We need a single-column palletizer with a bag gripper for the catalogue. The buyers are small feed, fertiliser and cement plants that still stack by hand, have one fitter and no robot programmer. Plan on 120 a year. It takes filled sacks of up to 50 kg off a roller conveyor and stacks them on pallets standing around it. The sacks are up to 850 mm long and 420 wide, and 80 to 160 thick. I want 350 bags an hour over two shifts, in heavy dust.

The conveyor is our standard one: rollers at 130 mm centres with 60 mm clear between them, 1,000 mm between the side frames, tops 600 mm above the floor, and nothing in the gaps for 150 mm down. Pallets are 150 mm high and a finished stack reaches 1,800 mm, pallet included. The bag's centre must get at least 1,900 mm from the column's axis, and the machine must swing through at least 250 degrees. The base has to fit a 1 m square, the whole thing must stay under 4 m high, and it can't weigh more than 1,800 kg, because that's what customers' forklifts will place.

Supply is 380 V three-phase, 6 kW, plus air at 0.5 to 0.6 MPa. If the stop button is hit or the power fails, nothing may sink and the bag must stay held. Our other tools need to fit the wrist too, so give it an ISO 9409-1-125-6-M10 face. The control cabinet stands apart and isn't your job. We have a general fabrication and machine shop with paint and assembly, and regular suppliers for castings, forgings, gears, heat treatment, mouldings, rubber, sheet work, plating, electronics and standard drives.

The designer's answer:

## What the bag and the stack ask for

At 350 bags an hour a cycle has 10.3 s. The estimated masses, still to be weighed, are gripper 71 kg, forearm 64 kg, and carriage with fixed arm 146 kg. With a bag the wrist carries 121 kg, and the lift carries 331 kg.

Stretched to 2.1 m, the moment on the column is about (121 × 2.1 + 64 × 1.6 + 146 × 0.75) × 9.81 = 4.6 kN m at rest. A lift start at 2.33 m/s² raises it to 5.7 kN m, and that is the main load case. The second is a hard slew.

## Four motions, and the ways to get them

| Choice | Taken | Alternative | Why it loses here |
|---|---|---|---|
| Moving in and out | fixed arm, elbow, swinging forearm | sliding boom | 1,040 mm of travel becomes a tail sweeping some 0.85 m behind the axis |
| Lifting | two chains and a counterweight | same drive, no weight | 331 kg is 3.25 kN; the 2 kW motor gives 2.17 kN continuously |
| Lifting | chains | ball screw, 40 × 20 | 700 mm/s needs 2,100 rpm; over 2.3 m it whips near 1,000 |
| Holding the bag | fingers underneath | suction cups | woven, dusty sacks leak |

The fixed arm puts the elbow 1,130 mm from the axis, and the forearm adds 970, so the wrist reaches 2,100. At 120° of elbow the wrist is 1,059 from the axis. The open gripper sweeps a 609 radius, which leaves 450, and the drag chain's outer corner is at 394. At 128° only 323 would be left. The elbow therefore works over ±120°, with buffers at ±122°.

## Turning the column

A 716 mm slewing ring sits on a 700 mm drum. A 78-tooth wheel of module 5 hangs under the turntable, so its teeth run inside the ring, out of the dust.

- **Speed:** 32:1 in the gearbox and 78/15 at the teeth give 166.4:1. At 2,000 rpm that is 72°/s.
- **Torque:** the stretched machine has about 850 kg m² (estimate). Reaching 70°/s in 0.4 s takes 2.6 kN m, under the drive's 3.0 kN m limit.
- **Gearbox:** 3,000 / 5.2 = 577 N m of its 800. Tooth force is 3,000 / 0.195 / cos 20° = 16.4 kN of the 18 kN radial rating.

An eccentric flange moves the pinion 0.5 mm in or out to set backlash.

## Lifting without a large motor

The counterweight is 0.0566 m² × 0.58 m × 7,850 = 258 kg. A loaded start to 700 mm/s in 0.3 s needs 73 × 9.81 + 589 × 2.33 = 2.09 kN before rotor inertia. The drive is rated at 2.17 kN and peaks at 6.5 kN. A 30:1 worm gearbox and 26-tooth sprockets give 734 mm/s at 2,000 rpm.

The motor brake holds 20 × 30 / 0.105 = 5.7 kN, so the loaded carriage stays up even without the weight. Each 16B chain breaks at 60 kN. A spring feeler on each chain trips the stop if that chain goes slack.

Four guide blocks, 400 mm apart in height, take 5.7 / 0.4 / 2 = 7.1 kN each as the lift starts and 4.6 / 0.4 / 2 + 2.6 / 0.384 / 2 = 9.1 kN in a hard slew, against 38.7 kN. Bellows cover the rails. They close to 100 mm, and the shortest space in the stroke is 180.

## Elbow and wrist

Both axes are vertical, so the motors only accelerate mass and the reducers' own bearings carry the weight.

| Axis | Needed | Available |
|---|---|---|
| Elbow, 100°/s in 0.3 s | about 140 kg m² × 5.8 = 815 N m | 1,000 N m reducer; 2,000 N m drive peak |
| Elbow, holding the forearm straight while the column reaches 70°/s in 0.4 s | about 310 kg m² × 3.05 = 945 N m | the same, with 5% in hand on estimated masses, so the slew's ramp must be set after weighing; the cabinet's program ramps only one of slew and elbow hard at a time |
| Elbow tilting, as the lift starts | about (121 × 0.97 + 64 × 0.47) × 12.1 = 1,780 N m | 2,800 N m |
| Wrist, 200°/s in 0.3 s | about 11 kg m² × 11.6 = 128 N m | 150 N m rated |

## Taking a bag off rollers

The fingers have to pass between the rollers, so their pitch is the conveyor's 130 mm. Each is a 12 mm plate, with 24 mm free on either side. Seven a jaw support 792 mm of the bag.

Shut, the jaws leave 476 mm for the bag's width. Open, their tips leave about 720 and the whole gripper is about 925 wide, inside the 1,000 frames. The tips swing about 90 mm below the bag, within the free 150.

A 63 mm cylinder on a 108 mm effective lever gives 1,559 N × 0.108 = 168 N m at 0.5 MPa. Half a bag at a hard lift start plus one press pad, all at the tips, needs 548 N × 0.18 = 99 N m. The pads press from above and steady the bag. Without current the valves centre and pilot check valves trap the air, so the jaws stay shut.

## Plate, bar and a few turned pieces

At 120 a year the structure suits welded plate with machining afterwards.

| Pieces | Material | Process and what it asks |
|---|---|---|
| Column walls, arm and forearm plates, gussets | S235 | laser cut, welded; flat outlines |
| Rail seats | S235 | sawn; all eight milled in one setting after stress relief |
| Turntable, pedestal top, carriage plate | S235 | laser cut, welded, then seats milled |
| Elbow and wrist bosses | S235 | turned from hollow bar; seats finished after welding |
| Slew wheel and pinion | 42CrMo4 | turned, hobbed, induction hardened |
| Sprockets, eccentric and tool flanges | C45 | turned, then milled or drilled |
| Counterweight | S235 | flame cut slabs on tie rods |
| Gripper frame | S235 | laser cut or sawn, deck bent, welded, painted |
| Jaws | stainless 304 | laser cut and sawn, welded, passivated |
| Mount plate, bearing seats, grease cap | aluminium 6061 | milled or turned |

The column walls are 8 mm and weigh about 270 kg. At 16 mm the machine would pass 1,800 kg. Motors, reducers, slewing ring, rails, chains, cylinders, valves and bellows are bought.

## Leads through four joints

Leads rise in a slack bow through the wheel's 160 mm bore, which takes the ±145° of slew. They climb behind the front wall, leave through the left wall, and follow a drag chain and loose conduits to the gripper.

## Building and reaching it

The pedestal is finished first, with its drive and ring. The machined column goes on, then rails, counterweight, carriage with arm, and the bench-built head. Forearm, wrist and gripper follow as units. The gripper comes off with four screws, once its conduit, signal lead and air tube are undone.

A drum door and three column hatches give access. For chain work the carriage rests on its buffer and the weight on two bars laid through the column.

## Check against the brief

- **50 kg bag:** met by the sums above if the weighing bears out the elbow's; grip to be tested.
- **Bag size:** met. Width 476, thickness 67 to 177; an 850 mm bag overhangs the fingers by 29 at each end.
- **350 an hour:** to be tested. A top-layer cycle with a 90° slew adds up to about 9.6 s if elbow and wrist move during the slew and nothing else overlaps. At 125° it takes 10.6 s, so the mean over a stack must be worked out, and if it exceeds 10.3, more moves overlapped, but never all four motors at once, because of the 6 kW.
- **Two shifts, dust:** to be tested, after the lives of guide blocks, gears and leads are worked out and the head's open sprockets get a cover.
- **Conveyor:** met, 24 mm beside each finger.
- **Pallet and stack:** met. The lowest point of the finger swing travels from 130 to 2,030 mm above the floor.
- **Reach:** met, 2,100 mm (1,900 asked). **Swing:** met, 290° (250° asked).
- **Base:** met, 919 mm over the connector hood (limit 1,000). **Height:** met, 3,523 mm over the lift motor's flange (limit 4,000).
- **Mass:** met on the estimate of 1,565 kg (limit 1,800).
- **Air:** met at 0.5 MPa. **6 kW:** to be tested; the four motors' ratings add up to 6.25 kW if all run at once. The cabinet's program therefore keeps the lift still while the other three move, as in the cycle above; those three add up to 4.25 kW.
- **Stop and power failure:** missed if the worm gearbox fails, for want of the fall catch below. Otherwise four brakes and the check valves are provided; to be tested.
- **Tool face:** met, six M10 and a 10 mm dowel on a 125 circle, with an 80 mm recess.
- **One fitter, no programmer:** not shown; the cabinet needs ready stacking patterns, and one fitter must try the upkeep.

All these weak spots but the last stay open:

- The jaws open sideways, so a bag is released above its neighbours and a thick one drops about 250 mm. Buyers must say whether their sacks bear that; if not, the jaws must change.
- No bag centre can lie nearer than 1,059 mm to the axis, and low down beside the connector hood and its cable it must stay farther out, so pallet places have to be agreed with each buyer.
- The slew gearbox has only 9% in hand on radial load, so the drive's torque limit matters. In a power failure the motor's brake can put 20 × 32 / 0.0375 / cos 20° = 18.2 kN on it, so the supplier must allow that load or the brake or gearbox must change.
- There is no separate fall catch; the second chain is the backup. It doesn't help if the worm gearbox fails, since both chains hang on it, so before release the sprockets' shaft must get a spring-applied brake of its own that closes at every stop and on overspeed. With a bag it has to hold 73 × 9.81 × 0.105 = 75 N m, with enough over to stop 589 kg in motion. Still to be worked out are its full torque, a longer shaft, a seat on the head plate that leaves the lifting ears' slings free, a speed sensor on that shaft, because the motor's encoder can't see a broken gearbox, and a path for both leads, since the ribs' twelve ways are taken. The model doesn't have this brake yet.
- With the carriage touching its buffer, the bellows have 45 mm left.

design.py (build123d, millimetres) builds the pieces and their assembly, and ends with product, the parts list, where each made piece names the folder of its shop programs. Part 1 of 5:

FILE: design.py
"""Single-column bag palletizer: slew, chain lift, elbow, wrist and a pneumatic finger gripper."""

import math
from collections import namedtuple
from functools import cache

from build123d import *


ADD, CUT = Mode.ADD, Mode.SUBTRACT
UP, DOWN, LEFT, RIGHT, FRONT, BACK = (0, 0, 1), (0, 0, -1), (-1, 0, 0), (1, 0, 0), (0, -1, 0), (0, 1, 0)
SIDES = (-1, 1)


# ---------------------------------------------------------------- holes and patterns

PITCH = {3: 0.5, 4: 0.7, 6: 1, 8: 1.25, 10: 1.5, 12: 1.75, 14: 2, 16: 2, 20: 2.5}
TAP_DRILL = {3: 2.5, 4: 3.3, 6: 5, 8: 6.8, 10: 8.5, 12: 10.2, 14: 12, 16: 14}
CLEAR = {3: 3.2, 4: 4.5, 6: 6.6, 8: 9, 10: 11, 12: 13.5, 14: 15.5, 20: 22}
COUNTERBORE = {6: (11, 6.5), 8: (15, 9), 10: (18, 10.5), 12: (20, 12.5)}
Drilling = namedtuple("Drilling", "at along d depth through tap pitch thread ream bore", defaults=(True, 0, 0, 0, False, None))


def sin(angle):
    return math.sin(math.radians(angle))


def cos(angle):
    return math.cos(math.radians(angle))


def tan(angle):
    return math.tan(math.radians(angle))


def slope(rise, run):
    return math.degrees(math.atan2(rise, run))


def polar(radius, angle):
    return radius * cos(angle), radius * sin(angle)


def circle_of(d, count, z, start=0):
    return [(*polar(d / 2, start + 360 * k / count), z) for k in range(count)]


def grid(xs, ys, z):
    return [(x, y, z) for x in xs for y in ys]


def both(half, middle=0):
    return middle - half, middle + half


def drilled(points, d, depth, along=DOWN, **more):
    return [Drilling(p, along, d, depth, **more) for p in points]


def clearance(points, size, depth, along=DOWN, sunk=False):
    return drilled(points, CLEAR[size], depth, along, bore=COUNTERBORE[size] if sunk else None)


def tapped(points, size, thread, along=DOWN, through=False, fine=None):
    """A blind hole is drilled three pitches deeper than its thread."""
    pitch = fine or PITCH[size]
    return drilled(points, size - fine if fine else TAP_DRILL[size], thread if through else thread + 3 * pitch, along,
                   through=through, tap=size, pitch=pitch, thread=thread)


def grease_port(at, along, size, depth):
    """A passage whose mouth is tapped for a nipple (M10 x 1) or a taper plug (M14 x 1.5)."""
    pitch, thread = {10: (1, 8), 14: (1.5, 13)}[size]
    return [Drilling(at, along, size - pitch, depth, False, size, pitch, min(thread, depth))]


def level(holes, z):
    """The same pattern on another face."""
    return [(*hole.at[:2], z) for hole in holes]


# ---------------------------------------------------------------- axes and pose

ARM_REACH, FOREARM_REACH = 1130, 970
SLEW_RANGE, LIFT_STROKE, ELBOW_RANGE, WRIST_RANGE, JAW_RANGE = 145, 1900, 120, 180, 55
SLEW_POSE, LIFT_POSE, ELBOW_POSE, WRIST_POSE, JAW_POSE = -17, 1395, 68, -47, 41
WRIST_MIDDLE = -45  # of its range: there the conduit hangs straight ahead of the forearm
FIT = 0.04  # comes off a spigot or shaft that slips into its bore
PILOT_FIT = 0.02  # comes off a pilot that centres a gear, in an H7 bore
LEAD = 1  # lead-in chamfer

# ---------------------------------------------------------------- bought drives

POWER_D, WRIST_POWER_D, ENCODER_D, SIGNAL_D, SENSOR_LEAD_D, TUBE_D, EARTH_D = 11.5, 9.5, 6, 7, 4.5, 8, 5  # leads
Servo = namedtuple("Servo", "frame length cap_d cap_h spigot spigot_h circle screw shaft shaft_l lead")
BIG_SERVO = Servo(130, 220, 84, 50, 110, 5, 145, 8, 22, 55, POWER_D)
SMALL_SERVO = Servo(80, 112, 66, 12, 70, 3, 90, 6, 19, 35, WRIST_POWER_D)
SERVO_FLANGE, SERVO_KEY, SOCKET_L, SOCKET_ENTRY = 12, 6, 22, 8
SLEW_RATIO, LIFT_RATIO, ELBOW_RATIO, WRIST_RATIO = 32, 30, 120, 81
BUFFER_D, BUFFER_H, BUFFER_STUD = 40, 30, 16
SENSOR_L, SENSOR_PROUD = 50, 12  # M12 x 1 barrel, set by its thread to 2 or 3 from its target
STOP_W, STOP_T, STOP_H, STOP_AXIS = 50, 25, 48, 26
STOP_HOLES = tapped([(0, STOP_AXIS, STOP_T)], 8, STOP_T, through=True)
COVER_T = 2
CLAMP_HOLE = 7  # holds a large plate down on the mill's table

# ---------------------------------------------------------------- pedestal and slew

FLOOR_W, FLOOR_T, FLOOR_R, FLOOR_OPENING = 900, 20, 40, 300
ANCHOR_ROW, ANCHOR_PITCH, ANCHOR_HOLE, ANCHOR_L = 395, 255, 24, 95
DRUM_D, DRUM_T, DRUM_H = 700, 12, 320
SEAM_ANGLE, DRUM_SEAM = 135, 0.2  # the seam lies behind a gusset; its root gap in degrees
GUSSET_T, GUSSET_FOOT, GUSSET_TOP, GUSSET_TOE = 15, 250, 35, 12
DOOR_ANGLE, DOOR_Z, DOOR_H, DOOR_LAP, DOOR_LAP_ANGLE = 44, 60, 200, 24, 4  # service door at the back
DOOR_SCREWS = [(angle, z) for angle in both((DOOR_ANGLE + DOOR_LAP_ANGLE) / 2, 90) for z in both((DOOR_H + DOOR_LAP) / 2, DOOR_Z + DOOR_H / 2)]
DRUM_TAPS = [tapped([(*polar(DRUM_D / 2, a), z)], 6, DRUM_T + 1, (*polar(-1, a), 0), True)[0] for a, z in DOOR_SCREWS]
DOOR_HOLES = [drilled([(*polar(DRUM_D / 2 + COVER_T, a), z)], 7.5, COVER_T + 1, (*polar(-1, a), 0))[0] for a, z in DOOR_SCREWS]
INLET_ANGLE, INLET_Z, INLET_W, INLET_H, INLET_T, INLET_WINDOW_ANGLE = 20, 200, 70, 170, 10, 6
INLET_CUTOUT, INLET_PATTERN, CONNECTOR_FLANGE, CONNECTOR_T, CONNECTOR_L = (35, 112), (32, 130), (43, 140), 4, 130  # size 24B bulkhead housing
INLET_TAPS = tapped(grid(both(INLET_PATTERN[0] / 2), both(INLET_PATTERN[1] / 2), INLET_T), 4, INLET_T, through=True)
LOOMS = ((24, 36, 215), (18, -4, 255), (TUBE_D, -40, 290))  # power, signals, air: diameter, height in the connector, radius at the terminal box
TERMINAL_X, TERMINAL_W, TERMINAL_L, TERMINAL_H, TERMINAL_FOOT, PLUG_L, PLUG_WALL = 230, 120, 280, 70, 3, 18, 7
TERMINAL_COLUMNS, TERMINAL_ROWS, SLEW_SOCKET_Y, SIDE_SOCKET_Z = (-38, 0, 38), [40 - 33 * k for k in range(6)], 122, 35
TERMINAL_HOLES = clearance(grid([0], both(TERMINAL_L / 2 + 12), TERMINAL_FOOT), 6, TERMINAL_FOOT)
FLOOR_TAPS = tapped([(TERMINAL_X, y, z) for _, y, z in level(TERMINAL_HOLES, FLOOR_T)], 6, 12)
FLOOR_EARTH_TAP = tapped([(170, 260, FLOOR_T)], 6, 14)
EARTH_LUG_T, EARTH_LUG_L, EARTH_BARREL = 1.2, 24, 7

RING_OUT, RING_RACE, RING_IN, RING_H, RING_PART_H = 716, 644, 572, 56, 44.5
RING_OUT_CIRCLE, RING_IN_CIRCLE, RING_SCREWS, RING_GAP, REGISTER = 690, 598, 36, 1.5, 3
RING_TAPS = tapped(circle_of(RING_OUT_CIRCLE, RING_SCREWS, RING_H, 5), 12, 22)
RING_HOLES = clearance(circle_of(RING_IN_CIRCLE, RING_SCREWS, RING_PART_H, 5), 12, RING_PART_H, sunk=True)
RING_PORTS = [grease_port((*polar(RING_OUT / 2, a), RING_H / 2), (*polar(-1, a), 0), 10, 12)[0] for a in both(30, 90)]

MODULE, WHEEL_TEETH, PINION_TEETH, PINION_SHIFT, BACKLASH, GEAR_W = 5, 78, 15, 0.35, 0.1, 46
GEAR_CENTRES = MODULE * (WHEEL_TEETH + PINION_TEETH) / 2
WHEEL_D, PINION_D = MODULE * (WHEEL_TEETH + 2 - 2 * PINION_SHIFT), MODULE * (PINION_TEETH + 2 + 2 * PINION_SHIFT)
WHEEL_BORE, WHEEL_SPIGOT, WHEEL_SPIGOT_H, WHEEL_RIM, WHEEL_WEB = 160, 180, 6, 330, 20
WHEEL_HOLES = clearance(circle_of(280, 12, GEAR_W, 15), 12, WHEEL_WEB)
SPLINE_D, SPLINE_MODULE, SPLINE_TEETH = 40, 2, 18  # DIN 5480 40 x 2 x 18, with straight flanks
PINION_BORE = SPLINE_MODULE * SPLINE_TEETH
PINION_HUB, PINION_HUB_H, PINION_SEAT, PINION_RECESS = 60, 9, 40, 50
RETAINER_D, RETAINER_T = 48, 6
PLANET_D, PLANET_SPIGOT, PLANET_SPIGOT_H, PLANET_NOSE, PLANET_SHOULDER = 160, 130, 5, 80, 38
PLANET_H, PLANET_INPUT, PLANET_FACE = 225, 160, 160
PLANET_TAPS = tapped(circle_of(145, 8, 0, 22.5), 10, 20)
PLANET_SHAFT_TAP = tapped([(0, 0, PLANET_SHOULDER + PINION_SEAT - 1)], 12, 26)
# Turning the eccentric flange in its slots moves the pinion 0.5 in or out; the backlash is set to 0.1 at the wheel's tightest tooth
ECCENTRIC_D, ECCENTRIC_T, ECCENTRIC_SPIGOT, ECCENTRIC_SPIGOT_H, ECCENTRIC_BORE, ECCENTRICITY = 206, 20, 100, 12, 86, 2
ECCENTRIC_SLOT_R, ECCENTRIC_SLOTS, ECCENTRIC_SWING, ECCENTRIC_WASHER_T = 93, (-30, 20, 160, 210), 15, 2
ECCENTRIC_HOLES = clearance([(x - ECCENTRICITY, y, z) for x, y, z in level(PLANET_TAPS, ECCENTRIC_T)], 10, ECCENTRIC_T, sunk=True)

TOP_D, TOP_T, TOP_OPENING, SHELF_Y = 724, 25, 500, 130
TOP_REGISTER, TABLE_REGISTER = RING_IN - 0.15, RING_RACE + RING_GAP - 0.15  # spigots that centre the slewing ring's two rings
LUG_RADIUS, LUG_D, LUG_H, OVERRUN = 245, 40, 36, 3
SLOW_SENSOR, LIMIT_SENSOR = SLEW_RANGE - 7, SLEW_RANGE + 5  # they see the lug 14.7 and 2.7 degrees before its buffer; full speed takes 11.3 to stop
TOP_RING_TAPS = tapped(level(RING_HOLES, TOP_T - REGISTER), 12, TOP_T - REGISTER, through=True)
TOP_DRIVE_TAPS = drilled([(ECCENTRICITY + ECCENTRIC_SLOT_R * cos(a), GEAR_CENTRES + ECCENTRIC_SLOT_R * sin(a), 0) for a in ECCENTRIC_SLOTS],
                         TAP_DRILL[10], 18, UP, through=False, tap=10, pitch=PITCH[10], thread=15.5)
TOP_SENSOR_TAPS = tapped([(*polar(LUG_RADIUS, s * a - 90), TOP_T) for s in SIDES for a in (SLOW_SENSOR, LIMIT_SENSOR)[::-s]], 12, TOP_T, through=True, fine=1)
TOP_CLAMP_HOLES = drilled(circle_of(530, 6, TOP_T), CLAMP_HOLE, TOP_T)
TOP_Z = FLOOR_T + DRUM_H
RING_Z = TOP_Z + TOP_T - REGISTER

# ---------------------------------------------------------------- column; its heights count from the turntable

TABLE_D, TABLE_T = 730, 25
TABLE_Z = RING_Z + RING_H - REGISTER
COLUMN_Z = TABLE_Z + TABLE_T
COLUMN_W, COLUMN_FRONT, COLUMN_BACK, COLUMN_H, WALL = 500, -190, 170, 2760, 8  # four flat walls, too long to fold
INSIDE = COLUMN_W / 2 - WALL
EDGE_W = 25
WEB_Y, WEB_H = -80, COLUMN_H - 20  # the front wall behind the bellows ends under the head's bolts
RIB_DEPTH, RIB_HOLE, RIB_HEIGHTS = 64, 44, (300, 850, 1400, 1950, 2500)
DUCT_Y = WEB_Y + WALL + RIB_DEPTH / 2
ARM_LEADS = (POWER_D, ENCODER_D, WRIST_POWER_D, ENCODER_D, SIGNAL_D, TUBE_D)  # to the elbow, the wrist and the gripper
DUCT_WAYS = [*[(10 + 8 * k, 14, SENSOR_LEAD_D) for k in range(4)],  # x, y and diameter of each lead in a rib's slot
             *[(-14 - 14 * (k // 2), 8 * SIDES[k % 2], d) for k, d in enumerate((POWER_D, ENCODER_D, *ARM_LEADS))]]
RAIL_X, SEAT_W, SEAT_STOCK, SEAT_H, SEAT_SHOULDER = 192, 40, 55, 50, 3  # milled after welding; each rail is pushed against its shoulder
SEAT_LENGTHS = 4
RAIL_W, RAIL_H, RAIL_WAIST, RAIL_PITCH, RAIL_SCREWS, RAIL_SINK = 28, 26, 20.5, 80, 32, 12  # size 30 profile rail
BLOCK_W, BLOCK_L, BLOCK_STEEL, BLOCK_TOP, BLOCK_GAP, BLOCK_PATTERN = 60, 97.4, 70, 45, 6, 40
RAIL_Y = WEB_Y - SEAT_H
RAIL_HEIGHTS = [COLUMN_H / 2 + RAIL_PITCH * (k - (RAIL_SCREWS - 1) / 2) for k in range(RAIL_SCREWS)]
RAIL_L = RAIL_SCREWS * RAIL_PITCH
SEAT_L, HEAD_POST_L = RAIL_L / SEAT_LENGTHS, (COLUMN_H - RAIL_L) / 2
SEAT_TAPS = tapped(grid([0], [RAIL_PITCH * (k + 0.5) for k in range(RAIL_SCREWS // SEAT_LENGTHS)], SEAT_H), 8, 16)
HEAD_POST_TAP = tapped([(0, 0, 32)], 12, 24, FRONT)
BLOCK_TAPS = tapped(grid(both(BLOCK_PATTERN / 2), both(BLOCK_PATTERN / 2), BLOCK_TOP), 8, 12)
GUIDE_W, GUIDE_Y = 30, 130
GUIDE_X = INSIDE - GUIDE_W / 2
GUIDE_END_TAP = tapped([(0, 0, COLUMN_H)], 12, 24)
HATCH_W, HATCH_H, HATCH_LAP, HATCH_HEIGHTS = 280, 360, 24, (330, 1500, 2190)
# For work on the chains the carriage rests on its lower buffer, and the counterweight on two bars laid from these holes to the top hatch's sill
PARK_HOLE, PARK_X = 26, 60
PARK_HEIGHT = HATCH_HEIGHTS[-1] + (PARK_HOLE - HATCH_H) / 2
WEB_NOTCH = (170, 70)  # lets the lift gearbox's screws out
HATCH_PATTERN = grid(both((HATCH_W + HATCH_LAP) / 2), (0, *both((HATCH_H + HATCH_LAP) / 2)), 0)
BACK_TAPS = tapped([(x, y + h, 0) for h in HATCH_HEIGHTS for x, y, _ in HATCH_PATTERN], 6, WALL, UP, True)
EAR_L, EAR_H, EAR_T, EAR_HOLE, EAR_Y, EAR_HEIGHT = 46, 70, 12, 22, 60, 2570
OUTLET_Y, ARM_OUTLET, HEAD_OUTLET = 65, 1775, 2650
OUTLET_TAPS = [tapped([(OUTLET_Y, h, 0)], size, WALL, UP, True, 1.5)[0] for h, size in ((ARM_OUTLET, 50), (HEAD_OUTLET, 32))]
GUARD_W, GUARD_DEPTH, GUARD_L, GUARD_Y, GUARD_R = 80, 64, 100, -7, 2  # keeps the leads from the counterweight

# ---------------------------------------------------------------- head drive and chains

HEAD_T = 20
HEAD_Z = COLUMN_Z + COLUMN_H
WORM_W, WORM_H, WORM_AXIS, WORM_CENTRES, WORM_HUB, WORM_FLANGE, WORM_D = 144, 295, 127.5, 110, 155, 160, 52  # size 110 worm gearbox
WORM_TAPS = tapped(grid(both(57.5), both(85), 0), 12, 22, UP)
SHAFT_Z = HEAD_Z + HEAD_T + WORM_AXIS
CHAIN_X, CHAIN_PITCH, ROLLER_D, LINK_INSIDE, LINK_OUTSIDE, LINK_H, PIN_D, PIN_L = 121, 25.4, 15.88, 17.02, 25.45, 21, 8.28, 36.1  # ISO 606 16B-1
SPROCKET_TEETH, SPROCKET_D, SPROCKET_T, SPROCKET_HUB, SPROCKET_L, ROLLER_SEAT = 26, 224, 16, 80, 51, 8.1
SEAT_ANGLE, FLANK_R = 132, 60  # ISO 606 tooth gap
CHAIN_R = CHAIN_PITCH / 2 / sin(180 / SPROCKET_TEETH)
CHAIN_FEED = SPROCKET_TEETH * CHAIN_PITCH / 360  # mm a degree
FRONT_LINKS, BACK_LINKS = 31, 65
CHAIN_SLOT = (50, 40)
SHAFT_D, SHAFT_MIDDLE, JOURNAL_D, SHAFT_L = 42, 320, 40, 428
KEY_W, KEY_H, KEY_L, DRIVE_KEY_L, KEY_SUNK, KEYWAY_DEPTH = 12, 8, 50, 140, 5, 3.3  # DIN 6885 keys of the sprockets and the worm wheel
KEY_PLACES = both(CHAIN_X + SPROCKET_T / 2 - SPROCKET_L / 2)
SPROCKET_TAPS = tapped([(0, SPROCKET_HUB / 2, 34)], 8, (SPROCKET_HUB - SHAFT_D) / 2 + 1, FRONT, True)
PILLOW_X, PILLOW_AXIS, PILLOW_L, PILLOW_W, PILLOW_FOOT, PILLOW_BOLTS, PILLOW_RING, PILLOW_GRUB = 180, 49.2, 184, 54, 18, 137, 52, 23  # UCP208
PILLOW_TAPS = tapped([(0, PILLOW_RING / 2, PILLOW_GRUB)], 8, 7, FRONT, True)
STAND_L, STAND_W, STAND_STOCK, STAND_WALL, STAND_R = 190, 60, 80, 8, 8
STAND_H = WORM_AXIS - PILLOW_AXIS
STAND_HOLES = clearance(grid(both(PILLOW_BOLTS / 2), [0], STAND_H), 14, STAND_H)
HEAD_HOLES = clearance(grid(both(RAIL_X), [WEB_Y - HEAD_POST_TAP[0].at[2]], HEAD_T) + grid(both(GUIDE_X), [GUIDE_Y], HEAD_T), 12, HEAD_T)
HEAD_GEARBOX_HOLES = clearance(level(WORM_TAPS, HEAD_T), 12, HEAD_T)
HEAD_PILLOW_TAPS = tapped(grid(both(PILLOW_X), both(PILLOW_BOLTS / 2), HEAD_T), 14, HEAD_T, through=True)
EYE_D, EYE_L, EYE_TOP, EYE_THREAD, EYE_THREAD_L, EYE_RELIEF, EYE_RELIEF_L, EYE_STANDS = 25, 40, 12, 16, 70, 13, 4, 70  # chain anchor
EYE_HOLES = drilled([(EYE_D / 2, 0, 0)], 8.4, EYE_D, LEFT)

WEIGHT_W, WEIGHT_DEPTH, SLAB_T, SLABS, END_PLATE_T, TIE_L = 410, 155, 50, 10, 40, 630
WEIGHT_NOTCH = (35, 100)  # passes the leads at the side wall
WEIGHT_TOP = SHAFT_Z - BACK_LINKS * CHAIN_PITCH - EYE_STANDS
WEIGHT_Z = WEIGHT_TOP - SLABS * SLAB_T - 2 * END_PLATE_T
SLAB_HOLES = clearance(grid(both(130), [45], SLAB_T), 20, SLAB_T)
SHOE_L, SHOE_W, SHOE_T, SHOE_GRIP, SHOE_PLAY, SHOE_END_PLAY, SHOE_SCREW_X = 64, 56, 25, 16, 0.6, 1.5, 30
SHOE_X = INSIDE - GUIDE_W
SHOE_HOLES = drilled(grid([-SHOE_SCREW_X], both(12), SHOE_T), 10.2, SHOE_T)
SHOE_RELIEFS = drilled(grid([-SHOE_END_PLAY], both(GUIDE_W / 2 + SHOE_PLAY), SHOE_T), 12, SHOE_T)
END_SHOE_TAPS = tapped([(s * (SHOE_X + x), GUIDE_Y + y, END_PLATE_T) for s in SIDES for x, y, _ in level(SHOE_HOLES, 0)], 8, 18)
END_PLATE_HOLES = (clearance(level(SLAB_HOLES, END_PLATE_T), 20, END_PLATE_T) + END_SHOE_TAPS
                   + tapped(grid(both(CHAIN_X), [CHAIN_R], END_PLATE_T), EYE_THREAD, END_PLATE_T, through=True))

# ---------------------------------------------------------------- carriage and fixed arm; heights count from the carriage's lower edge

CARRIAGE_W, CARRIAGE_H, CARRIAGE_T, BLOCK_INSET = 446, 500, 25, 50
CARRIAGE_LOWEST = (COLUMN_H - CARRIAGE_H - LIFT_STROKE) / 2
CARRIAGE_Z = COLUMN_Z + CARRIAGE_LOWEST + LIFT_POSE
CARRIAGE_Y = RAIL_Y - BLOCK_TOP + REGISTER
FACE_Y = CARRIAGE_Y - CARRIAGE_T
BLOCK_SHOULDERS = (BLOCK_W / 2 - RAIL_X, RAIL_X - BLOCK_W / 2 - 1)  # the left blocks bear on theirs, the right ones follow their rail
BLOCK_PLACES = grid(both(RAIL_X), (BLOCK_INSET, CARRIAGE_H - BLOCK_INSET), 0)
CARRIAGE_BLOCK_HOLES = drilled([(x + u, y + v, CARRIAGE_T) for x, y, _ in BLOCK_PLACES for u, v, _ in level(BLOCK_TAPS, 0)], CLEAR[8], CARRIAGE_T, bore=(15, 11))
HANGER_W, HANGER_DEPTH, HANGER_H, HANGER_SCREWS = 40, 85, 190, (45, 80, 168)  # the anchor block and its screws from the top down
HANGER_TOP = SHAFT_Z - FRONT_LINKS * CHAIN_PITCH - EYE_STANDS
HANGER_TAPS = tapped([(0, 0, -z) for z in HANGER_SCREWS], 10, 20, BACK)
HANGER_EYE_TAP = tapped([(0, -CHAIN_R - CARRIAGE_Y, 0)], EYE_THREAD, 40)
CARRIAGE_HANGER_HOLES = clearance(grid(both(CHAIN_X), [HANGER_TOP - CARRIAGE_Z - z for z in HANGER_SCREWS], CARRIAGE_T), 10, CARRIAGE_T)
CARRIAGE_CLAMP_HOLES = drilled(grid(both(60), (215, 430), CARRIAGE_T), CLAMP_HOLE, CARRIAGE_T)
STRIKER_W, STRIKER_L, LIFT_OVERRUN, LIFT_STOP_L = 50, 78, 35, 130
LIFT_STOP_TAP = tapped([(0, STOP_AXIS, LIFT_STOP_L)], 8, BUFFER_STUD + 2)
LIFT_STOPS = both((LIFT_STROKE + STRIKER_W) / 2 + LIFT_OVERRUN + BUFFER_H + LIFT_STOP_L, COLUMN_H / 2)
CHAIN_SENSOR_HEIGHT = COLUMN_H - 50
WEB_SENSOR_TAPS = tapped(grid([0], both((LIFT_STROKE + STRIKER_W) / 2 + 1, COLUMN_H / 2), WALL)
                         + grid(both(CHAIN_X + LINK_OUTSIDE / 2), [CHAIN_SENSOR_HEIGHT], WALL), 12, WALL, through=True, fine=1)
# A taut chain holds its feeler, a leaf spring, in front of the sensor; a slack or broken one lets it spring out of range
FEELER_W, FEELER_T, FEELER_R, FEELER_FOOT, FEELER_SHOE, FEELER_TIP = 40, 0.5, 2, 18, (-10, 25), 10  # the shoe's ends count from the sensor
FEELER_LEAN, FEELER_PRELOAD, FEELER_LEAD_IN = 7, 14, 30  # degrees
FEELER_RISE = CHAIN_R - LINK_H / 2 + WEB_Y - FEELER_T
FEELER_ROOT = FEELER_SHOE[0] - FEELER_RISE / tan(FEELER_LEAN)
FEELER_HOLES = clearance(grid(both(FEELER_W / 4), [FEELER_ROOT - FEELER_FOOT / 2], FEELER_T), 6, FEELER_T)
FEELER_PLACES = grid(both(CHAIN_X), [CHAIN_SENSOR_HEIGHT], WALL)
WEB_FEELER_TAPS = tapped([(x + u, y + v, z) for x, y, z in FEELER_PLACES for u, v, _ in level(FEELER_HOLES, 0)], 6, WALL, through=True)

PLEATS, PLEAT_SIDE, BELLOWS_RISER, BELLOWS_BACK = 40, 29, 14, -162
BELLOWS_T, BELLOWS_R, STIFFENER_T = 0.3, 0.3, 0.5  # way cover cloth with heat-set creases; a stiffener lies inside each outer crease
BELLOWS_CLOSED = 2 * BELLOWS_RISER + 2 * PLEATS * (2 * BELLOWS_R + BELLOWS_T)
BELLOWS_OPEN = COLUMN_H - CARRIAGE_H - BELLOWS_CLOSED
STRIP_W, STRIP_T, STRIP_SCREWS = 20, 3, (-204, -102, 0, 102, 204)
FIXED_STRIP_Y, MOVING_STRIP_Y = COLUMN_FRONT + STRIP_W / 2, FACE_Y + STRIP_W / 2
CARRIAGE_EDGE_TAPS = [hole for y, way in ((0, BACK), (CARRIAGE_H, FRONT)) for hole in tapped(grid(STRIP_SCREWS, [y], CARRIAGE_T - STRIP_W / 2), 6, 12, way)]
HEAD_STRIP_TAPS = tapped(grid(STRIP_SCREWS, [FIXED_STRIP_Y], 0), 6, 12, UP)
TABLE_STRIP_TAPS = tapped(grid(STRIP_SCREWS, [FIXED_STRIP_Y], TABLE_T), 6, 12)
TABLE_RING_HOLES = clearance(level(RING_TAPS, TABLE_T), 12, TABLE_T, sunk=True)
TABLE_WHEEL_TAPS = tapped(level(WHEEL_HOLES, 0), 12, TABLE_T, UP, True)
TABLE_LUG_HOLE = drilled([(0, LUG_RADIUS, TABLE_T)], LUG_D, TABLE_T)  # the lug goes right through and is welded on both sides
TABLE_PLUG_TAPS = tapped([(*polar(RING_IN_CIRCLE / 2, a), TABLE_T) for a in both(40, 90)], 30, TABLE_T, through=True, fine=1.5)  # over the ring bolts
TABLE_EARTH_TAP = tapped([(195, 0, TABLE_T)], 6, 14)
TABLE_CLAMP_HOLES = drilled(grid(both(210), (-30, 90), TABLE_T), CLAMP_HOLE, TABLE_T)
LOWER_BELLOWS_L, UPPER_BELLOWS_L = CARRIAGE_Z - COLUMN_Z, HEAD_Z - CARRIAGE_Z - CARRIAGE_H

ARM_W, ARM_T, ARM_ROOT, ARM_TIP = 180, 8, (186, 456), (212, 378)
BARREL_D, BARREL_BORE, BARREL_H, ELBOW_HEIGHT = 230, 200, 150, 209
ARM_SPAN = ARM_REACH + FACE_Y
ARM_MEETS = math.degrees(math.asin((ARM_W - ARM_T) / BARREL_D))  # where a side plate meets the barrel
ARM_L = ARM_SPAN - BARREL_D / 2 * cos(ARM_MEETS)
ARM_BEVEL = ARM_T * tan(ARM_MEETS)
ARM_RISE, ARM_FALL = slope(ARM_TIP[0] - ARM_ROOT[0], ARM_L), slope(ARM_ROOT[1] - ARM_TIP[1], ARM_L)
KNEE_L, KNEE_H, WING_L, WING_W, WING_HEIGHT, TOE = 160, 176, 130, 128, 191, 4
ARM_HATCH_W, ARM_HATCH_L, ARM_HATCH_Y = 90, 110, -640
ARM_HATCH_PATTERN = grid(both((ARM_HATCH_W + HATCH_LAP) / 2), both((ARM_HATCH_L + HATCH_LAP) / 2), 0)
ARM_BOTTOM_TAPS = tapped([(x, y + ARM_HATCH_Y, 0) for x, y, _ in ARM_HATCH_PATTERN], 6, ARM_T, UP, True)

# ---------------------------------------------------------------- drag chain and conduits

DRAG_X, DRAG_Y, DRAG_Z, DRAG_W, DRAG_T, DRAG_PITCH, DRAG_FIXED, DRAG_BEND, DRAG_MOVING = -290, 50, 1545, 64, 40, 50, 9, 8, 17
DRAG_R = DRAG_PITCH / 2 / sin(90 / DRAG_BEND)
ANGLE_T, ANGLE_R, ANGLE_H, ANGLE_TAB, ANGLE_SCREWS, DRAG_SCREWS = 3, 3, 36, 60, (26, 48), both(24)
DRAG_HOLES = (clearance(grid(DRAG_SCREWS, [DRAG_T / 2], DRAG_FIXED * DRAG_PITCH - ANGLE_H / 2), 6, DRAG_T, FRONT)
              + clearance(grid(DRAG_SCREWS, [-2 * DRAG_R - DRAG_T / 2], DRAG_MOVING * DRAG_PITCH - ANGLE_H / 2), 6, DRAG_T, BACK))
FIXED_ANGLE_AT = (-COLUMN_W / 2, DRAG_Y + DRAG_HOLES[0].at[1], DRAG_Z + DRAG_HOLES[0].at[2])
MOVING_ANGLE_AT = (-ARM_W / 2, DRAG_Y + DRAG_HOLES[2].at[1], DRAG_Z + DRAG_HOLES[2].at[2])
FIXED_ANGLE_L, MOVING_ANGLE_L = (at[0] - DRAG_X + DRAG_W / 2 for at in (FIXED_ANGLE_AT, MOVING_ANGLE_AT))
LEFT_WALL_TAPS = tapped([(FIXED_ANGLE_AT[1] + y, FIXED_ANGLE_AT[2] - COLUMN_Z, 0) for y in ANGLE_SCREWS], 6, WALL, UP, True)
ARM_SIDE_TAPS = tapped([(MOVING_ANGLE_AT[1] - FACE_Y - y, MOVING_ANGLE_AT[2] - CARRIAGE_Z, 0) for y in ANGLE_SCREWS], 6, ARM_T, UP, True)
# The leads fill under a third of each conduit's bore, and lie loose in the drag chain
Conduit = namedtuple("Conduit", "d bore thread bend")
ARM_CONDUIT, CONDUIT = Conduit(42.5, 36, OUTLET_TAPS[0].tap, 45), Conduit(34.5, 29, 40, 36)
LOOM_R, LOOM_ANGLES = 9, (0, 60, 120, 300, 180, 240)  # where the arm's leads lie round a conduit's middle
FITTING_BASE, FITTING_MOUTH, FITTING_WALL, GLAND_D, GLAND_H, HEAD_GLAND_H = 5, 24, 5, 50, 48, 36
BRACKET_W, BRACKET_L, BRACKET_H, BRACKET_SCREWS = 72, 66, 100, grid(both(24), [22], 0)
CLIP_SCREW, CLIP_LIFT, CLIP_T = 32, 2.5, 2
ARM_BRACKET_Y, ARM_CLIPS = -755, (-330, -560)
ARM_BRACKET_TAPS = tapped([(y, ARM_BRACKET_Y - x, ARM_T) for x, y, _ in BRACKET_SCREWS], 6, ARM_T, through=True)
ARM_CLIP_TAPS = tapped(grid([CLIP_SCREW], ARM_CLIPS, ARM_T), 6, ARM_T, through=True)

# ---------------------------------------------------------------- elbow; heights count from the underside of the arm's barrel

ELBOW_Z = CARRIAGE_Z + ELBOW_HEIGHT
Reducer = namedtuple("Reducer", "flange spigot carrier nose flange_t length sleeve gear gear_l")
ELBOW_REDUCER = Reducer(208, 179, 160, 26, 20, 80, 35, 33, 128)
WRIST_REDUCER = Reducer(159, 133, 118, 14, 14, 65, 30, 16, 70)
FLOOR_RIM, ELBOW_FLOOR_T, ELBOW_PILOT, ELBOW_FLOOR_BORE = 25, 29, 3, 70
O_RING_BORE, O_RING_CORD, GROOVE_W, GROOVE_DEPTH = 80, 3, 4, 2.3
O_RING_GROOVES = (ELBOW_PILOT, ELBOW_FLOOR_T - GROOVE_DEPTH)
ADAPTER_D, ADAPTER_T, ADAPTER_SPIGOT_H, ADAPTER_BORE, SEAL_D, SEAL_T = 190, 26, 5, 42, 52, 7
SEAL_Z = ADAPTER_T - BIG_SERVO.spigot_h - 4 - SEAL_T
ELBOW_CARRIER_TAPS = tapped(circle_of(120, 8, 0), 12, 20)
ELBOW_FLOOR_HOLES = clearance(level(ELBOW_CARRIER_TAPS, ELBOW_FLOOR_T), 12, ELBOW_FLOOR_T - ELBOW_PILOT, sunk=True)
ELBOW_FLOOR_TAPS = tapped(circle_of(170, 4, ELBOW_FLOOR_T), 8, 16)
OUTLET_ANGLE, OUTLET_Z = 22.5, 14  # the grease outlet runs between two of the carrier's screws
ELBOW_OUTLET = grease_port((*polar(BARREL_D / 2, OUTLET_ANGLE), OUTLET_Z), (*polar(-1, OUTLET_ANGLE), 0), 14, (BARREL_D - ELBOW_FLOOR_BORE) / 2 + 2)
ADAPTER_HOLES = clearance(level(ELBOW_FLOOR_TAPS, ADAPTER_T), 8, ADAPTER_T)
ADAPTER_TAPS = tapped(circle_of(BIG_SERVO.circle, 4, ADAPTER_T, 45), BIG_SERVO.screw, 16)
ELBOW_GAP, ELBOW_BOSS_H, ELBOW_COVER_T = 5, 165, 3
ELBOW_SEAT = ELBOW_PILOT + ELBOW_GAP - ELBOW_REDUCER.nose - ELBOW_REDUCER.flange_t  # under the boss's top
ELBOW_BOSS_TAPS = tapped(circle_of(194, 16, ELBOW_SEAT), 8, 17)
ELBOW_COVER_TAPS = tapped(circle_of((BARREL_D + BARREL_BORE) / 2, 6, -ELBOW_BOSS_H, 30), 6, 12, UP)
CAP_WEB, CAP_BORE, CAP_D, CAP_T, CAP_SPIGOT_H, CAP_O_RING = (-92, -74), 150, 194, 12, 4, 155  # closes the grease room under the reducer
CAP_TAPS = tapped(circle_of(178, 8, CAP_WEB[0]), 6, 10, UP)
CAP_HOLES = clearance(level(CAP_TAPS, -CAP_T), 6, CAP_T, UP)
CAP_PORT = grease_port((0, 0, -CAP_T), UP, 10, CAP_T + CAP_SPIGOT_H + 1)
ELBOW_OVERRUN, ELBOW_STOP_X = 2, 125  # the forearm's side meets a buffer this far along it

# ---------------------------------------------------------------- forearm and wrist; the wrist's heights count from the underside of its barrel

FOREARM_T, FOREARM_WEB, FOREARM_ROOT_W, FOREARM_TIP_W, FOREARM_DROP = 6, 140, 190, 146, 7
WRIST_D, WRIST_H, WRIST_DROP, WRIST_MOUTH, WRIST_SEAT, WRIST_WEB, WRIST_WELL = 180, 160, 161, 163, 32, (72, 90), 160
FOREARM_MEETS = [math.degrees(math.asin((w - FOREARM_T) / d)) for w, d in ((FOREARM_ROOT_W, BARREL_D), (FOREARM_TIP_W, WRIST_D))]
SIDE_ROOT = Vector(*polar(BARREL_D / 2, FOREARM_MEETS[0]))
SIDE_RUN = Vector(FOREARM_REACH, 0) + Vector(*polar(WRIST_D / 2, 180 - FOREARM_MEETS[1])) - SIDE_ROOT
FOREARM_TAPER = slope(SIDE_RUN.Y, SIDE_RUN.X)
SIDE_MITRES = (FOREARM_TAPER - FOREARM_MEETS[0], FOREARM_TAPER + FOREARM_MEETS[1])
FOREARM_BRACKETS, FOREARM_CLIPS = (218, 830), (400, 535, 670)
FOREARM_BRACKET_TAPS = tapped([(at + x, y, FOREARM_T) for at in FOREARM_BRACKETS for x, y, _ in BRACKET_SCREWS], 6, FOREARM_T, through=True)
FOREARM_CLIP_TAPS = tapped(grid(FOREARM_CLIPS, [CLIP_SCREW], FOREARM_T), 6, FOREARM_T, through=True)
VENT_D = 6
WRIST_REDUCER_TAPS = tapped(circle_of(146, 12, WRIST_SEAT), 6, 13, UP)
WRIST_MOTOR_TAPS = tapped(circle_of(SMALL_SERVO.circle, 4, WRIST_WEB[1], 45), SMALL_SERVO.screw, 10)
WRIST_CARRIER_Z = WRIST_SEAT - WRIST_REDUCER.nose - WRIST_REDUCER.flange_t
WRIST_CARRIER_TAPS = tapped(circle_of(100, 6, 0, -15), 8, 13)
WRIST_PORT = grease_port((0, WRIST_D / 2, 80), FRONT, 10, (WRIST_D - SMALL_SERVO.spigot) / 2 + 2)
WRIST_DRAIN = grease_port((0, 0, 0), DOWN, 14, 12)
FLANGE_D, FLANGE_T, FLANGE_PILOT, FLANGE_CIRCLE, FLANGE_RECESS, FLANGE_RECESS_H, FLANGE_BORE, DOWEL_D = 160, 20, 2, 125, 80, 8, 50, 10  # ISO 9409-1-125-6-M10
FLANGE_Z = WRIST_CARRIER_Z + FLANGE_PILOT - FLANGE_T
FLANGE_TAPS = tapped(circle_of(FLANGE_CIRCLE, 6, 0, 30), 10, FLANGE_T, UP, True)
FLANGE_HOLES = clearance([(x, -y, 0) for x, y, _ in level(WRIST_CARRIER_TAPS, 0)], 8, FLANGE_T - FLANGE_PILOT, UP, True)
FLANGE_DOWEL = drilled([(FLANGE_CIRCLE / 2, 0, 0)], DOWEL_D, FLANGE_T, UP, ream=True)
CENTRING_H, CENTRING_BORE = 11.5, 60

# ---------------------------------------------------------------- gripper: x across the jaws, y along them, z from the deck's top

DECK_L, DECK_W, DECK_T, DECK_R, SKIRT_END, SKIRT_MIDDLE, SKIRT_STEP, DECK_OPENING = 680, 466, 4, 5, 55, 38, 170, (150, 128)
BRIDGE_L, BRIDGE_H, ARCH_T, ARCH_FOOT, ARCH_TOP, ARCH_W, ARCH_R = 222, 150, 12, 384, 360, 25, 24
ROOF_W, ROOF_T, CHEEK_T, CHEEK_SLOT, CHEEK_PITCH, CHEEK_HOLE, CHEEK_HOLE_HEIGHTS = 354, 10, 5, (28, 80), 46, 5, (25, 43)
MOUNT_L, MOUNT_T, MOUNT_RECESS_H, MOUNT_SCREW_Y = 170, 15, 4, 160  # the mount plate stays on the wrist when the gripper is changed
ROOF_L, CHEEK_H = BRIDGE_L - 2 * ARCH_T, BRIDGE_H - MOUNT_T - ROOF_T
ROOF_WINDOW = (140, 280)
ROOF_TAPS = tapped(grid(both(25), both(MOUNT_SCREW_Y), ROOF_T), 10, ROOF_T, through=True)
ROOF_DOWELS = drilled([(60 * s, MOUNT_SCREW_Y * s, ROOF_T) for s in SIDES], DOWEL_D, ROOF_T, ream=True)
MOUNT_HOLES = clearance(level(FLANGE_TAPS + ROOF_TAPS, MOUNT_T), 10, MOUNT_T)
MOUNT_DOWELS = drilled(level(FLANGE_DOWEL + ROOF_DOWELS, MOUNT_T), DOWEL_D, MOUNT_T, ream=True)
STRINGER_L, STRINGER_T, STRINGER_H, STRINGER_Y = 620, 10, 30, 177  # carries the jaws' bearings back to the bridge's feet
PIVOT_X, PIVOT_Z, JAW_SHAFT_D, JAW_SHAFT_L, JAW_T = 246, -48, 25, 296, 12
FINGERS, FINGER_PITCH, POST_W, POST_TOP, POST_L = 7, 130, 14, -62, 170
BAR_X, BAR_T, BAR_H, BAR_L, BAR_HEIGHTS = 6, 12, 25, 810, (POST_TOP - 12.5, -176)
FINGER_W, FINGER_HEEL, FINGER_TIP, FINGER_TIP_H, FINGER_DEPTH, FINGER_TAPER = 22, -252, (-180, -274), 8, 17, 45
SWING_Y, SWING_BOSS, SWING_BACK, SWING_BOTTOM = 112, 23, 48, -195
LEVER_Y, LEVER_L, LEVER_LEAN, LEVER_EYE = -74, 112, 15, 17
LEVER_PIN = polar(LEVER_L, 90 - LEVER_LEAN)
SWING_BORE = drilled([(0, 0, JAW_T)], JAW_SHAFT_D, JAW_T, ream=True)
SWING_TAPS = tapped(grid([BAR_X + BAR_T], BAR_HEIGHTS, JAW_T / 2), 6, 15, RIGHT)
SWING_SET_TAP = tapped([(-SWING_BOSS, 0, JAW_T / 2)], 6, SWING_BOSS - JAW_SHAFT_D / 2 + 1, RIGHT, True)
LEVER_TAP = tapped([(*LEVER_PIN, JAW_T)], 12, JAW_T, through=True)
BAR_HOLES = clearance(grid((-SWING_Y, LEVER_Y, SWING_Y), [0], 0), 6, BAR_T, UP)
BEARING_D, BEARING_W, BALL_D, BALL_W, END_PLAY = 42, 16, 35.5, 20, 0.5  # spherical plain bearing GE25
HOUSING_L, HOUSING_T, HOUSING_H, HOUSING_BORE = 80, 25, 75, 36  # the jaw shaft's bearing seat
HOUSING_Y = SWING_Y + JAW_T / 2 + END_PLAY + (BALL_W - BEARING_W) / 2
HOUSING_TOP = -PIVOT_Z - DECK_T
HOUSING_TAPS = tapped(grid(both(29), [HOUSING_TOP], HOUSING_T / 2), 8, 18, FRONT)
RAM_Y, RAM_W, RAM_BODY, RAM_CAP, RAM_BORE, RAM_STROKE, RAM_ROD, RAM_NECK, RAM_THREAD_L = -39, 75, 206, 33, 63, 100, 20, 37, 32
CLEVIS_L, CLEVIS_W, CLEVIS_GAP, CLEVIS_PIN, ROD_NUT_H, ROD_EYE_L, ROD_EYE_W, ROD_EYE_BORE, EYE_SCREW_L = 27, 59.6, 32.4, 12, 8, 64, 21, 16, 40
ROD_EYE_TAP = tapped([(0, 0, -ROD_EYE_L)], 16, 28, UP, fine=1.5)
ROD_SHOULDER = CLEVIS_L + RAM_BODY + RAM_NECK
RAM_SHORTEST = ROD_SHOULDER + ROD_NUT_H + ROD_EYE_L
RAM_FOOT = Vector(PIVOT_X + LEVER_PIN[0] - RAM_SHORTEST - RAM_STROKE, PIVOT_Z + LEVER_PIN[1])  # the jaw is shut with the rod right out
RAM_LINE = Vector(PIVOT_X, PIVOT_Z) + Vector(*polar(LEVER_L, 90 - LEVER_LEAN + JAW_POSE)) - RAM_FOOT
RAM_OUT = RAM_LINE.length - RAM_SHORTEST
RAM_PORTS = (CLEVIS_L + RAM_CAP / 2, CLEVIS_L + RAM_BODY - RAM_CAP / 2)
RAM_LUG_L, RAM_LUG_W, RAM_LUG_H = 25, 32, 75
DECK_RIB_T, DECK_RIB_SPAN = 16, (10 - DECK_L / 2, -ROOF_L / 2)  # spreads the lug's moment over the deck
RAM_LUG_HOLES = drilled([(0, -RAM_LUG_W / 2, RAM_FOOT.Y)], CLEVIS_PIN, RAM_LUG_W, BACK, ream=True)
SPACER_D, SPACER_BORE, SPACER_L = 22, 16.5, 18.4
PRESS_Y, PRESS_T, PRESS_W, PRESS_L, PRESS_Z, PRESS_RODS, PRESS_STROKE, PRESS_PLATE = 124, 42, 90, 162, -55, 74, 125, 10
PRESS_REACH = 35  # its rods are this much longer than standard, so that the pads meet a bag only 65 thick
PRESS_BRACKET_T, PRESS_BRACKET_W, PRESS_BRACKET_H, PRESS_PATTERN = 5, 84, 76, grid(both(24), (22, 62), 0)
PRESS_TAPS = tapped([(-PRESS_T / 2, y, z - PRESS_Z) for y, z, _ in PRESS_PATTERN], 6, 9, RIGHT)
PAD_L, PAD_W, PAD_R, PAD_T, FACING_T, FACING_HOLE = 70, 120, 12, 3, 5, 14  # the rubber facing stands proud of the screw heads
PAD_Z = -PRESS_REACH - PRESS_PLATE
PAD_TAPS = tapped(grid([0], both(20), PAD_Z), 6, PRESS_PLATE, UP, True)
BOX_X, BOX_Z, BOX_L, BOX_W, BOX_H, BOX_WALL, LID_H, BOX_BOSS = 20, -24, 96, 66, 34, 3, 14, 10  # behind the far skirt
BOARD_L, BOARD_W, BOARD_T = 68, 52, 1.6
SIGNAL_SOCKET, VALVE_SOCKETS, SWITCH_SOCKETS = (0, 14), grid([24], both(7), 0), grid([-24], both(8), 0)
BOARD_TAPS = tapped(grid(both(29.5), both(21.5), BOX_BOSS), 3, 6)
LID_TAPS = tapped(grid(both(BOX_L / 2 - 5), both(BOX_W / 2 - 5), BOX_H), 4, 10)
BOX_HOLES = clearance(grid(both(30), [0], BOX_WALL), 6, BOX_WALL)

VALVE_X, VALVE_Z, VALVE_L, VALVE_W, VALVE_BASE, VALVE_H, VALVE_PITCH = -265, -30, 120, 48, 12, 50, 46
VALVE_PORTS, VALVE_PORT_Z, PRESS_PORTS, BOX_GLAND = (-33, -13, 13, 33), 24, (20, 92), (BOX_L / 2 + 20, 23)
PORT_THREAD, PORT_PITCH, PORT_THREAD_L, Y_FITTING_H, Y_FITTING_PITCH = 13.2, 1.34, 8, 34, 13  # G1/4
VALVE_TAPS = tapped([(x, VALVE_W / 2, VALVE_PORT_Z) for x in VALVE_PORTS], PORT_THREAD, PORT_THREAD_L + 3, FRONT, fine=PORT_PITCH)
LID_ELBOW_TAP = tapped([(0, 0, LID_H)], CONDUIT.thread, WALL, through=True, fine=1.5)
VALVE_HOLES = clearance(grid(both(VALVE_L / 2 - 7), [0], VALVE_BASE), 4, VALVE_BASE)
DECK_HOLES = clearance([(s * PIVOT_X + hole.at[0], y, 0) for s in SIDES for y in both(HOUSING_Y + HOUSING_T / 2) for hole in HOUSING_TAPS], 8, DECK_T)
DECK_BOX_TAPS = tapped([(BOX_X + hole.at[0], DECK_W / 2, BOX_Z) for hole in BOX_HOLES], 6, DECK_T, FRONT, True)
DECK_VALVE_TAPS = tapped([(VALVE_X + hole.at[0], DECK_W / 2, VALVE_Z) for hole in VALVE_HOLES], 4, DECK_T, FRONT, True)

# ---------------------------------------------------------------- turned sections: steps of (diameter, from z, to z), outside and inside

Section = namedtuple("Section", "outside inside lead", defaults=((), LEAD))
WHEEL_SECTION = Section([(WHEEL_D, 0, GEAR_W), (WHEEL_SPIGOT - 2 * FIT, GEAR_W, GEAR_W + WHEEL_SPIGOT_H)],
                        [(WHEEL_RIM, 0, GEAR_W - WHEEL_WEB), (WHEEL_BORE, GEAR_W - WHEEL_WEB, GEAR_W + WHEEL_SPIGOT_H)])
PINION_SECTION = Section([(PINION_HUB, 0, PINION_HUB_H), (PINION_D, PINION_HUB_H, PINION_HUB_H + GEAR_W)],
                         [(PINION_BORE, 0, PINION_SEAT), (PINION_RECESS, PINION_SEAT, PINION_HUB_H + GEAR_W)], 0.5)
RETAINER_SECTION = Section([(RETAINER_D, 0, RETAINER_T)], [(12.5, 0, RETAINER_T)], 0.5)
ECCENTRIC_SECTION = Section([(ECCENTRIC_D, 0, ECCENTRIC_T), (ECCENTRIC_SPIGOT - FIT, ECCENTRIC_T, ECCENTRIC_T + ECCENTRIC_SPIGOT_H)],
                            [(ECCENTRIC_BORE, 0, ECCENTRIC_T + ECCENTRIC_SPIGOT_H)])
LUG_SECTION = Section([(LUG_D - 0.2, -LUG_H, TABLE_T)])
SHAFT_SECTION = Section([(JOURNAL_D - FIT / 2, -SHAFT_L / 2, -SHAFT_MIDDLE / 2), (SHAFT_D - FIT, *both(SHAFT_MIDDLE / 2)),
                         (JOURNAL_D - FIT / 2, SHAFT_MIDDLE / 2, SHAFT_L / 2)], lead=0.5)
SPROCKET_SECTION = Section([(SPROCKET_D, 0, SPROCKET_T), (SPROCKET_HUB, SPROCKET_T, SPROCKET_L)], [(SHAFT_D, 0, SPROCKET_L)])
EYE_BASE = EYE_TOP - EYE_L
EYE_SECTION = Section([(EYE_THREAD, EYE_BASE - EYE_THREAD_L, EYE_BASE), (EYE_D, EYE_BASE, EYE_TOP)], lead=1.5)
BARREL_SECTION = Section([(BARREL_D, 0, BARREL_H)], [(BARREL_BORE, 0, BARREL_H)], 0)
ELBOW_FLOOR_SECTION = Section([(BARREL_D, 0, FLOOR_RIM), (BARREL_BORE - 0.6, FLOOR_RIM, ELBOW_FLOOR_T)],
                              [(ELBOW_REDUCER.carrier, 0, ELBOW_PILOT), (ELBOW_FLOOR_BORE, ELBOW_PILOT, ELBOW_FLOOR_T)])
ADAPTER_SECTION = Section([(ELBOW_FLOOR_BORE - PILOT_FIT, -ADAPTER_SPIGOT_H, 0), (ADAPTER_D, 0, ADAPTER_T)],
                          [(ADAPTER_BORE, -ADAPTER_SPIGOT_H, SEAL_Z), (SEAL_D, SEAL_Z, ADAPTER_T - BIG_SERVO.spigot_h - 1),
                           (BIG_SERVO.spigot, ADAPTER_T - BIG_SERVO.spigot_h - 1, ADAPTER_T)])
ELBOW_BOSS_SECTION = Section([(BARREL_D, -ELBOW_BOSS_H, 0)],
                             [(BARREL_BORE, -ELBOW_BOSS_H, CAP_WEB[0]), (CAP_BORE, *CAP_WEB), (ELBOW_REDUCER.spigot, CAP_WEB[1], ELBOW_SEAT),
                              (ELBOW_REDUCER.flange + 4, ELBOW_SEAT, 0)])
CAP_SECTION = Section([(CAP_D, -CAP_T, 0), (CAP_BORE - 0.3, 0, CAP_SPIGOT_H)])
WRIST_BOSS_SECTION = Section([(WRIST_D, 0, WRIST_H)],
                             [(WRIST_MOUTH, 0, WRIST_SEAT), (WRIST_REDUCER.spigot, WRIST_SEAT, WRIST_WEB[0]), (SMALL_SERVO.spigot, *WRIST_WEB),
                              (WRIST_WELL, WRIST_WEB[1], WRIST_H)])
FLANGE_SECTION = Section([(FLANGE_D, 0, FLANGE_T)],
                         [(FLANGE_RECESS, 0, FLANGE_RECESS_H), (FLANGE_BORE, FLANGE_RECESS_H, FLANGE_T - FLANGE_PILOT),
                          (WRIST_REDUCER.carrier - 6, FLANGE_T - FLANGE_PILOT, FLANGE_T)], 0.5)
CENTRING_SECTION = Section([(FLANGE_RECESS - FIT, 0, CENTRING_H)], [(CENTRING_BORE, 0, CENTRING_H)])
JAW_SHAFT_SECTION = Section([(JAW_SHAFT_D - FIT, *both(JAW_SHAFT_L / 2))])
SPACER_SECTION = Section([(SPACER_D, 0, SPACER_L)], [(SPACER_BORE, 0, SPACER_L)], 0.3)


# ---------------------------------------------------------------- features that many pieces share

def rod(d, z0, z1, mode=ADD):
    with Locations((0, 0, (z0 + z1) / 2)):
        Cylinder(d / 2, abs(z1 - z0), mode=mode)


def block(xs, ys, zs, mode=ADD):
    with Locations(tuple(sum(span) / 2 for span in (xs, ys, zs))):
        Box(*(abs(b - a) for a, b in (xs, ys, zs)), mode=mode)


def hexagon(flats, z0, z1, mode=ADD):
    with BuildSketch(Plane.XY.offset(z0)) as outline:
        RegularPolygon(flats / 2, 6, major_radius=False)
    extrude(outline.sketch, z1 - z0, mode=mode)


def toward(at, way):
    """A place whose z points that way."""
    return Plane(at, z_dir=way).location


def drill(holes):
    cutters = []
    for hole in holes:
        steps = [(hole.d, hole.depth), (hole.tap, hole.thread), hole.bore or (0, 0)]
        cutters.append([Solid.make_cylinder(d / 2, depth, Plane(hole.at, z_dir=hole.along)) if d else None for d, depth in steps])
    for stage in reversed(list(zip(*cutters))):
        if any(stage):
            add([cutter for cutter in stage if cutter], mode=CUT)


def skin(steps, lead, way):
    """The corners (diameter, z) of a stepped outside (way 1) or bore (way -1), every proud edge chamfered."""
    points = []
    for k, (d, z0, z1) in enumerate(steps):
        proud = [lead and (not 0 <= n < len(steps) or way * (d - steps[n][0]) > 2 * lead) for n in (k - 1, k + 1)]
        points += [(d - 2 * way * lead, z0), (d, z0 + lead)] if proud[0] else [(d, z0)]
        points += [(d, z1 - lead), (d - 2 * way * lead, z1)] if proud[1] else [(d, z1)]
    return points


def turn(shape):
    outside = skin(shape.outside, shape.lead, 1)
    inside = skin(shape.inside, shape.lead, -1) or [(0, outside[0][1]), (0, outside[-1][1])]
    with BuildSketch(Plane.XZ) as half:
        Polygon(*[(d / 2, z) for d, z in outside + inside[::-1]], align=None)
    revolve(half.sketch, Axis.Z)


def outline_through(*corners):
    """A sketch through corners (x, y) or (x, y, radius), counter-clockwise."""
    with BuildSketch() as shape:
        Polygon(*[corner[:2] for corner in corners], align=None)
        for corner in corners:
            if len(corner) == 3:
                fillet(shape.vertices().sort_by_distance((*corner[:2], 0))[0], corner[2])
    return shape.sketch
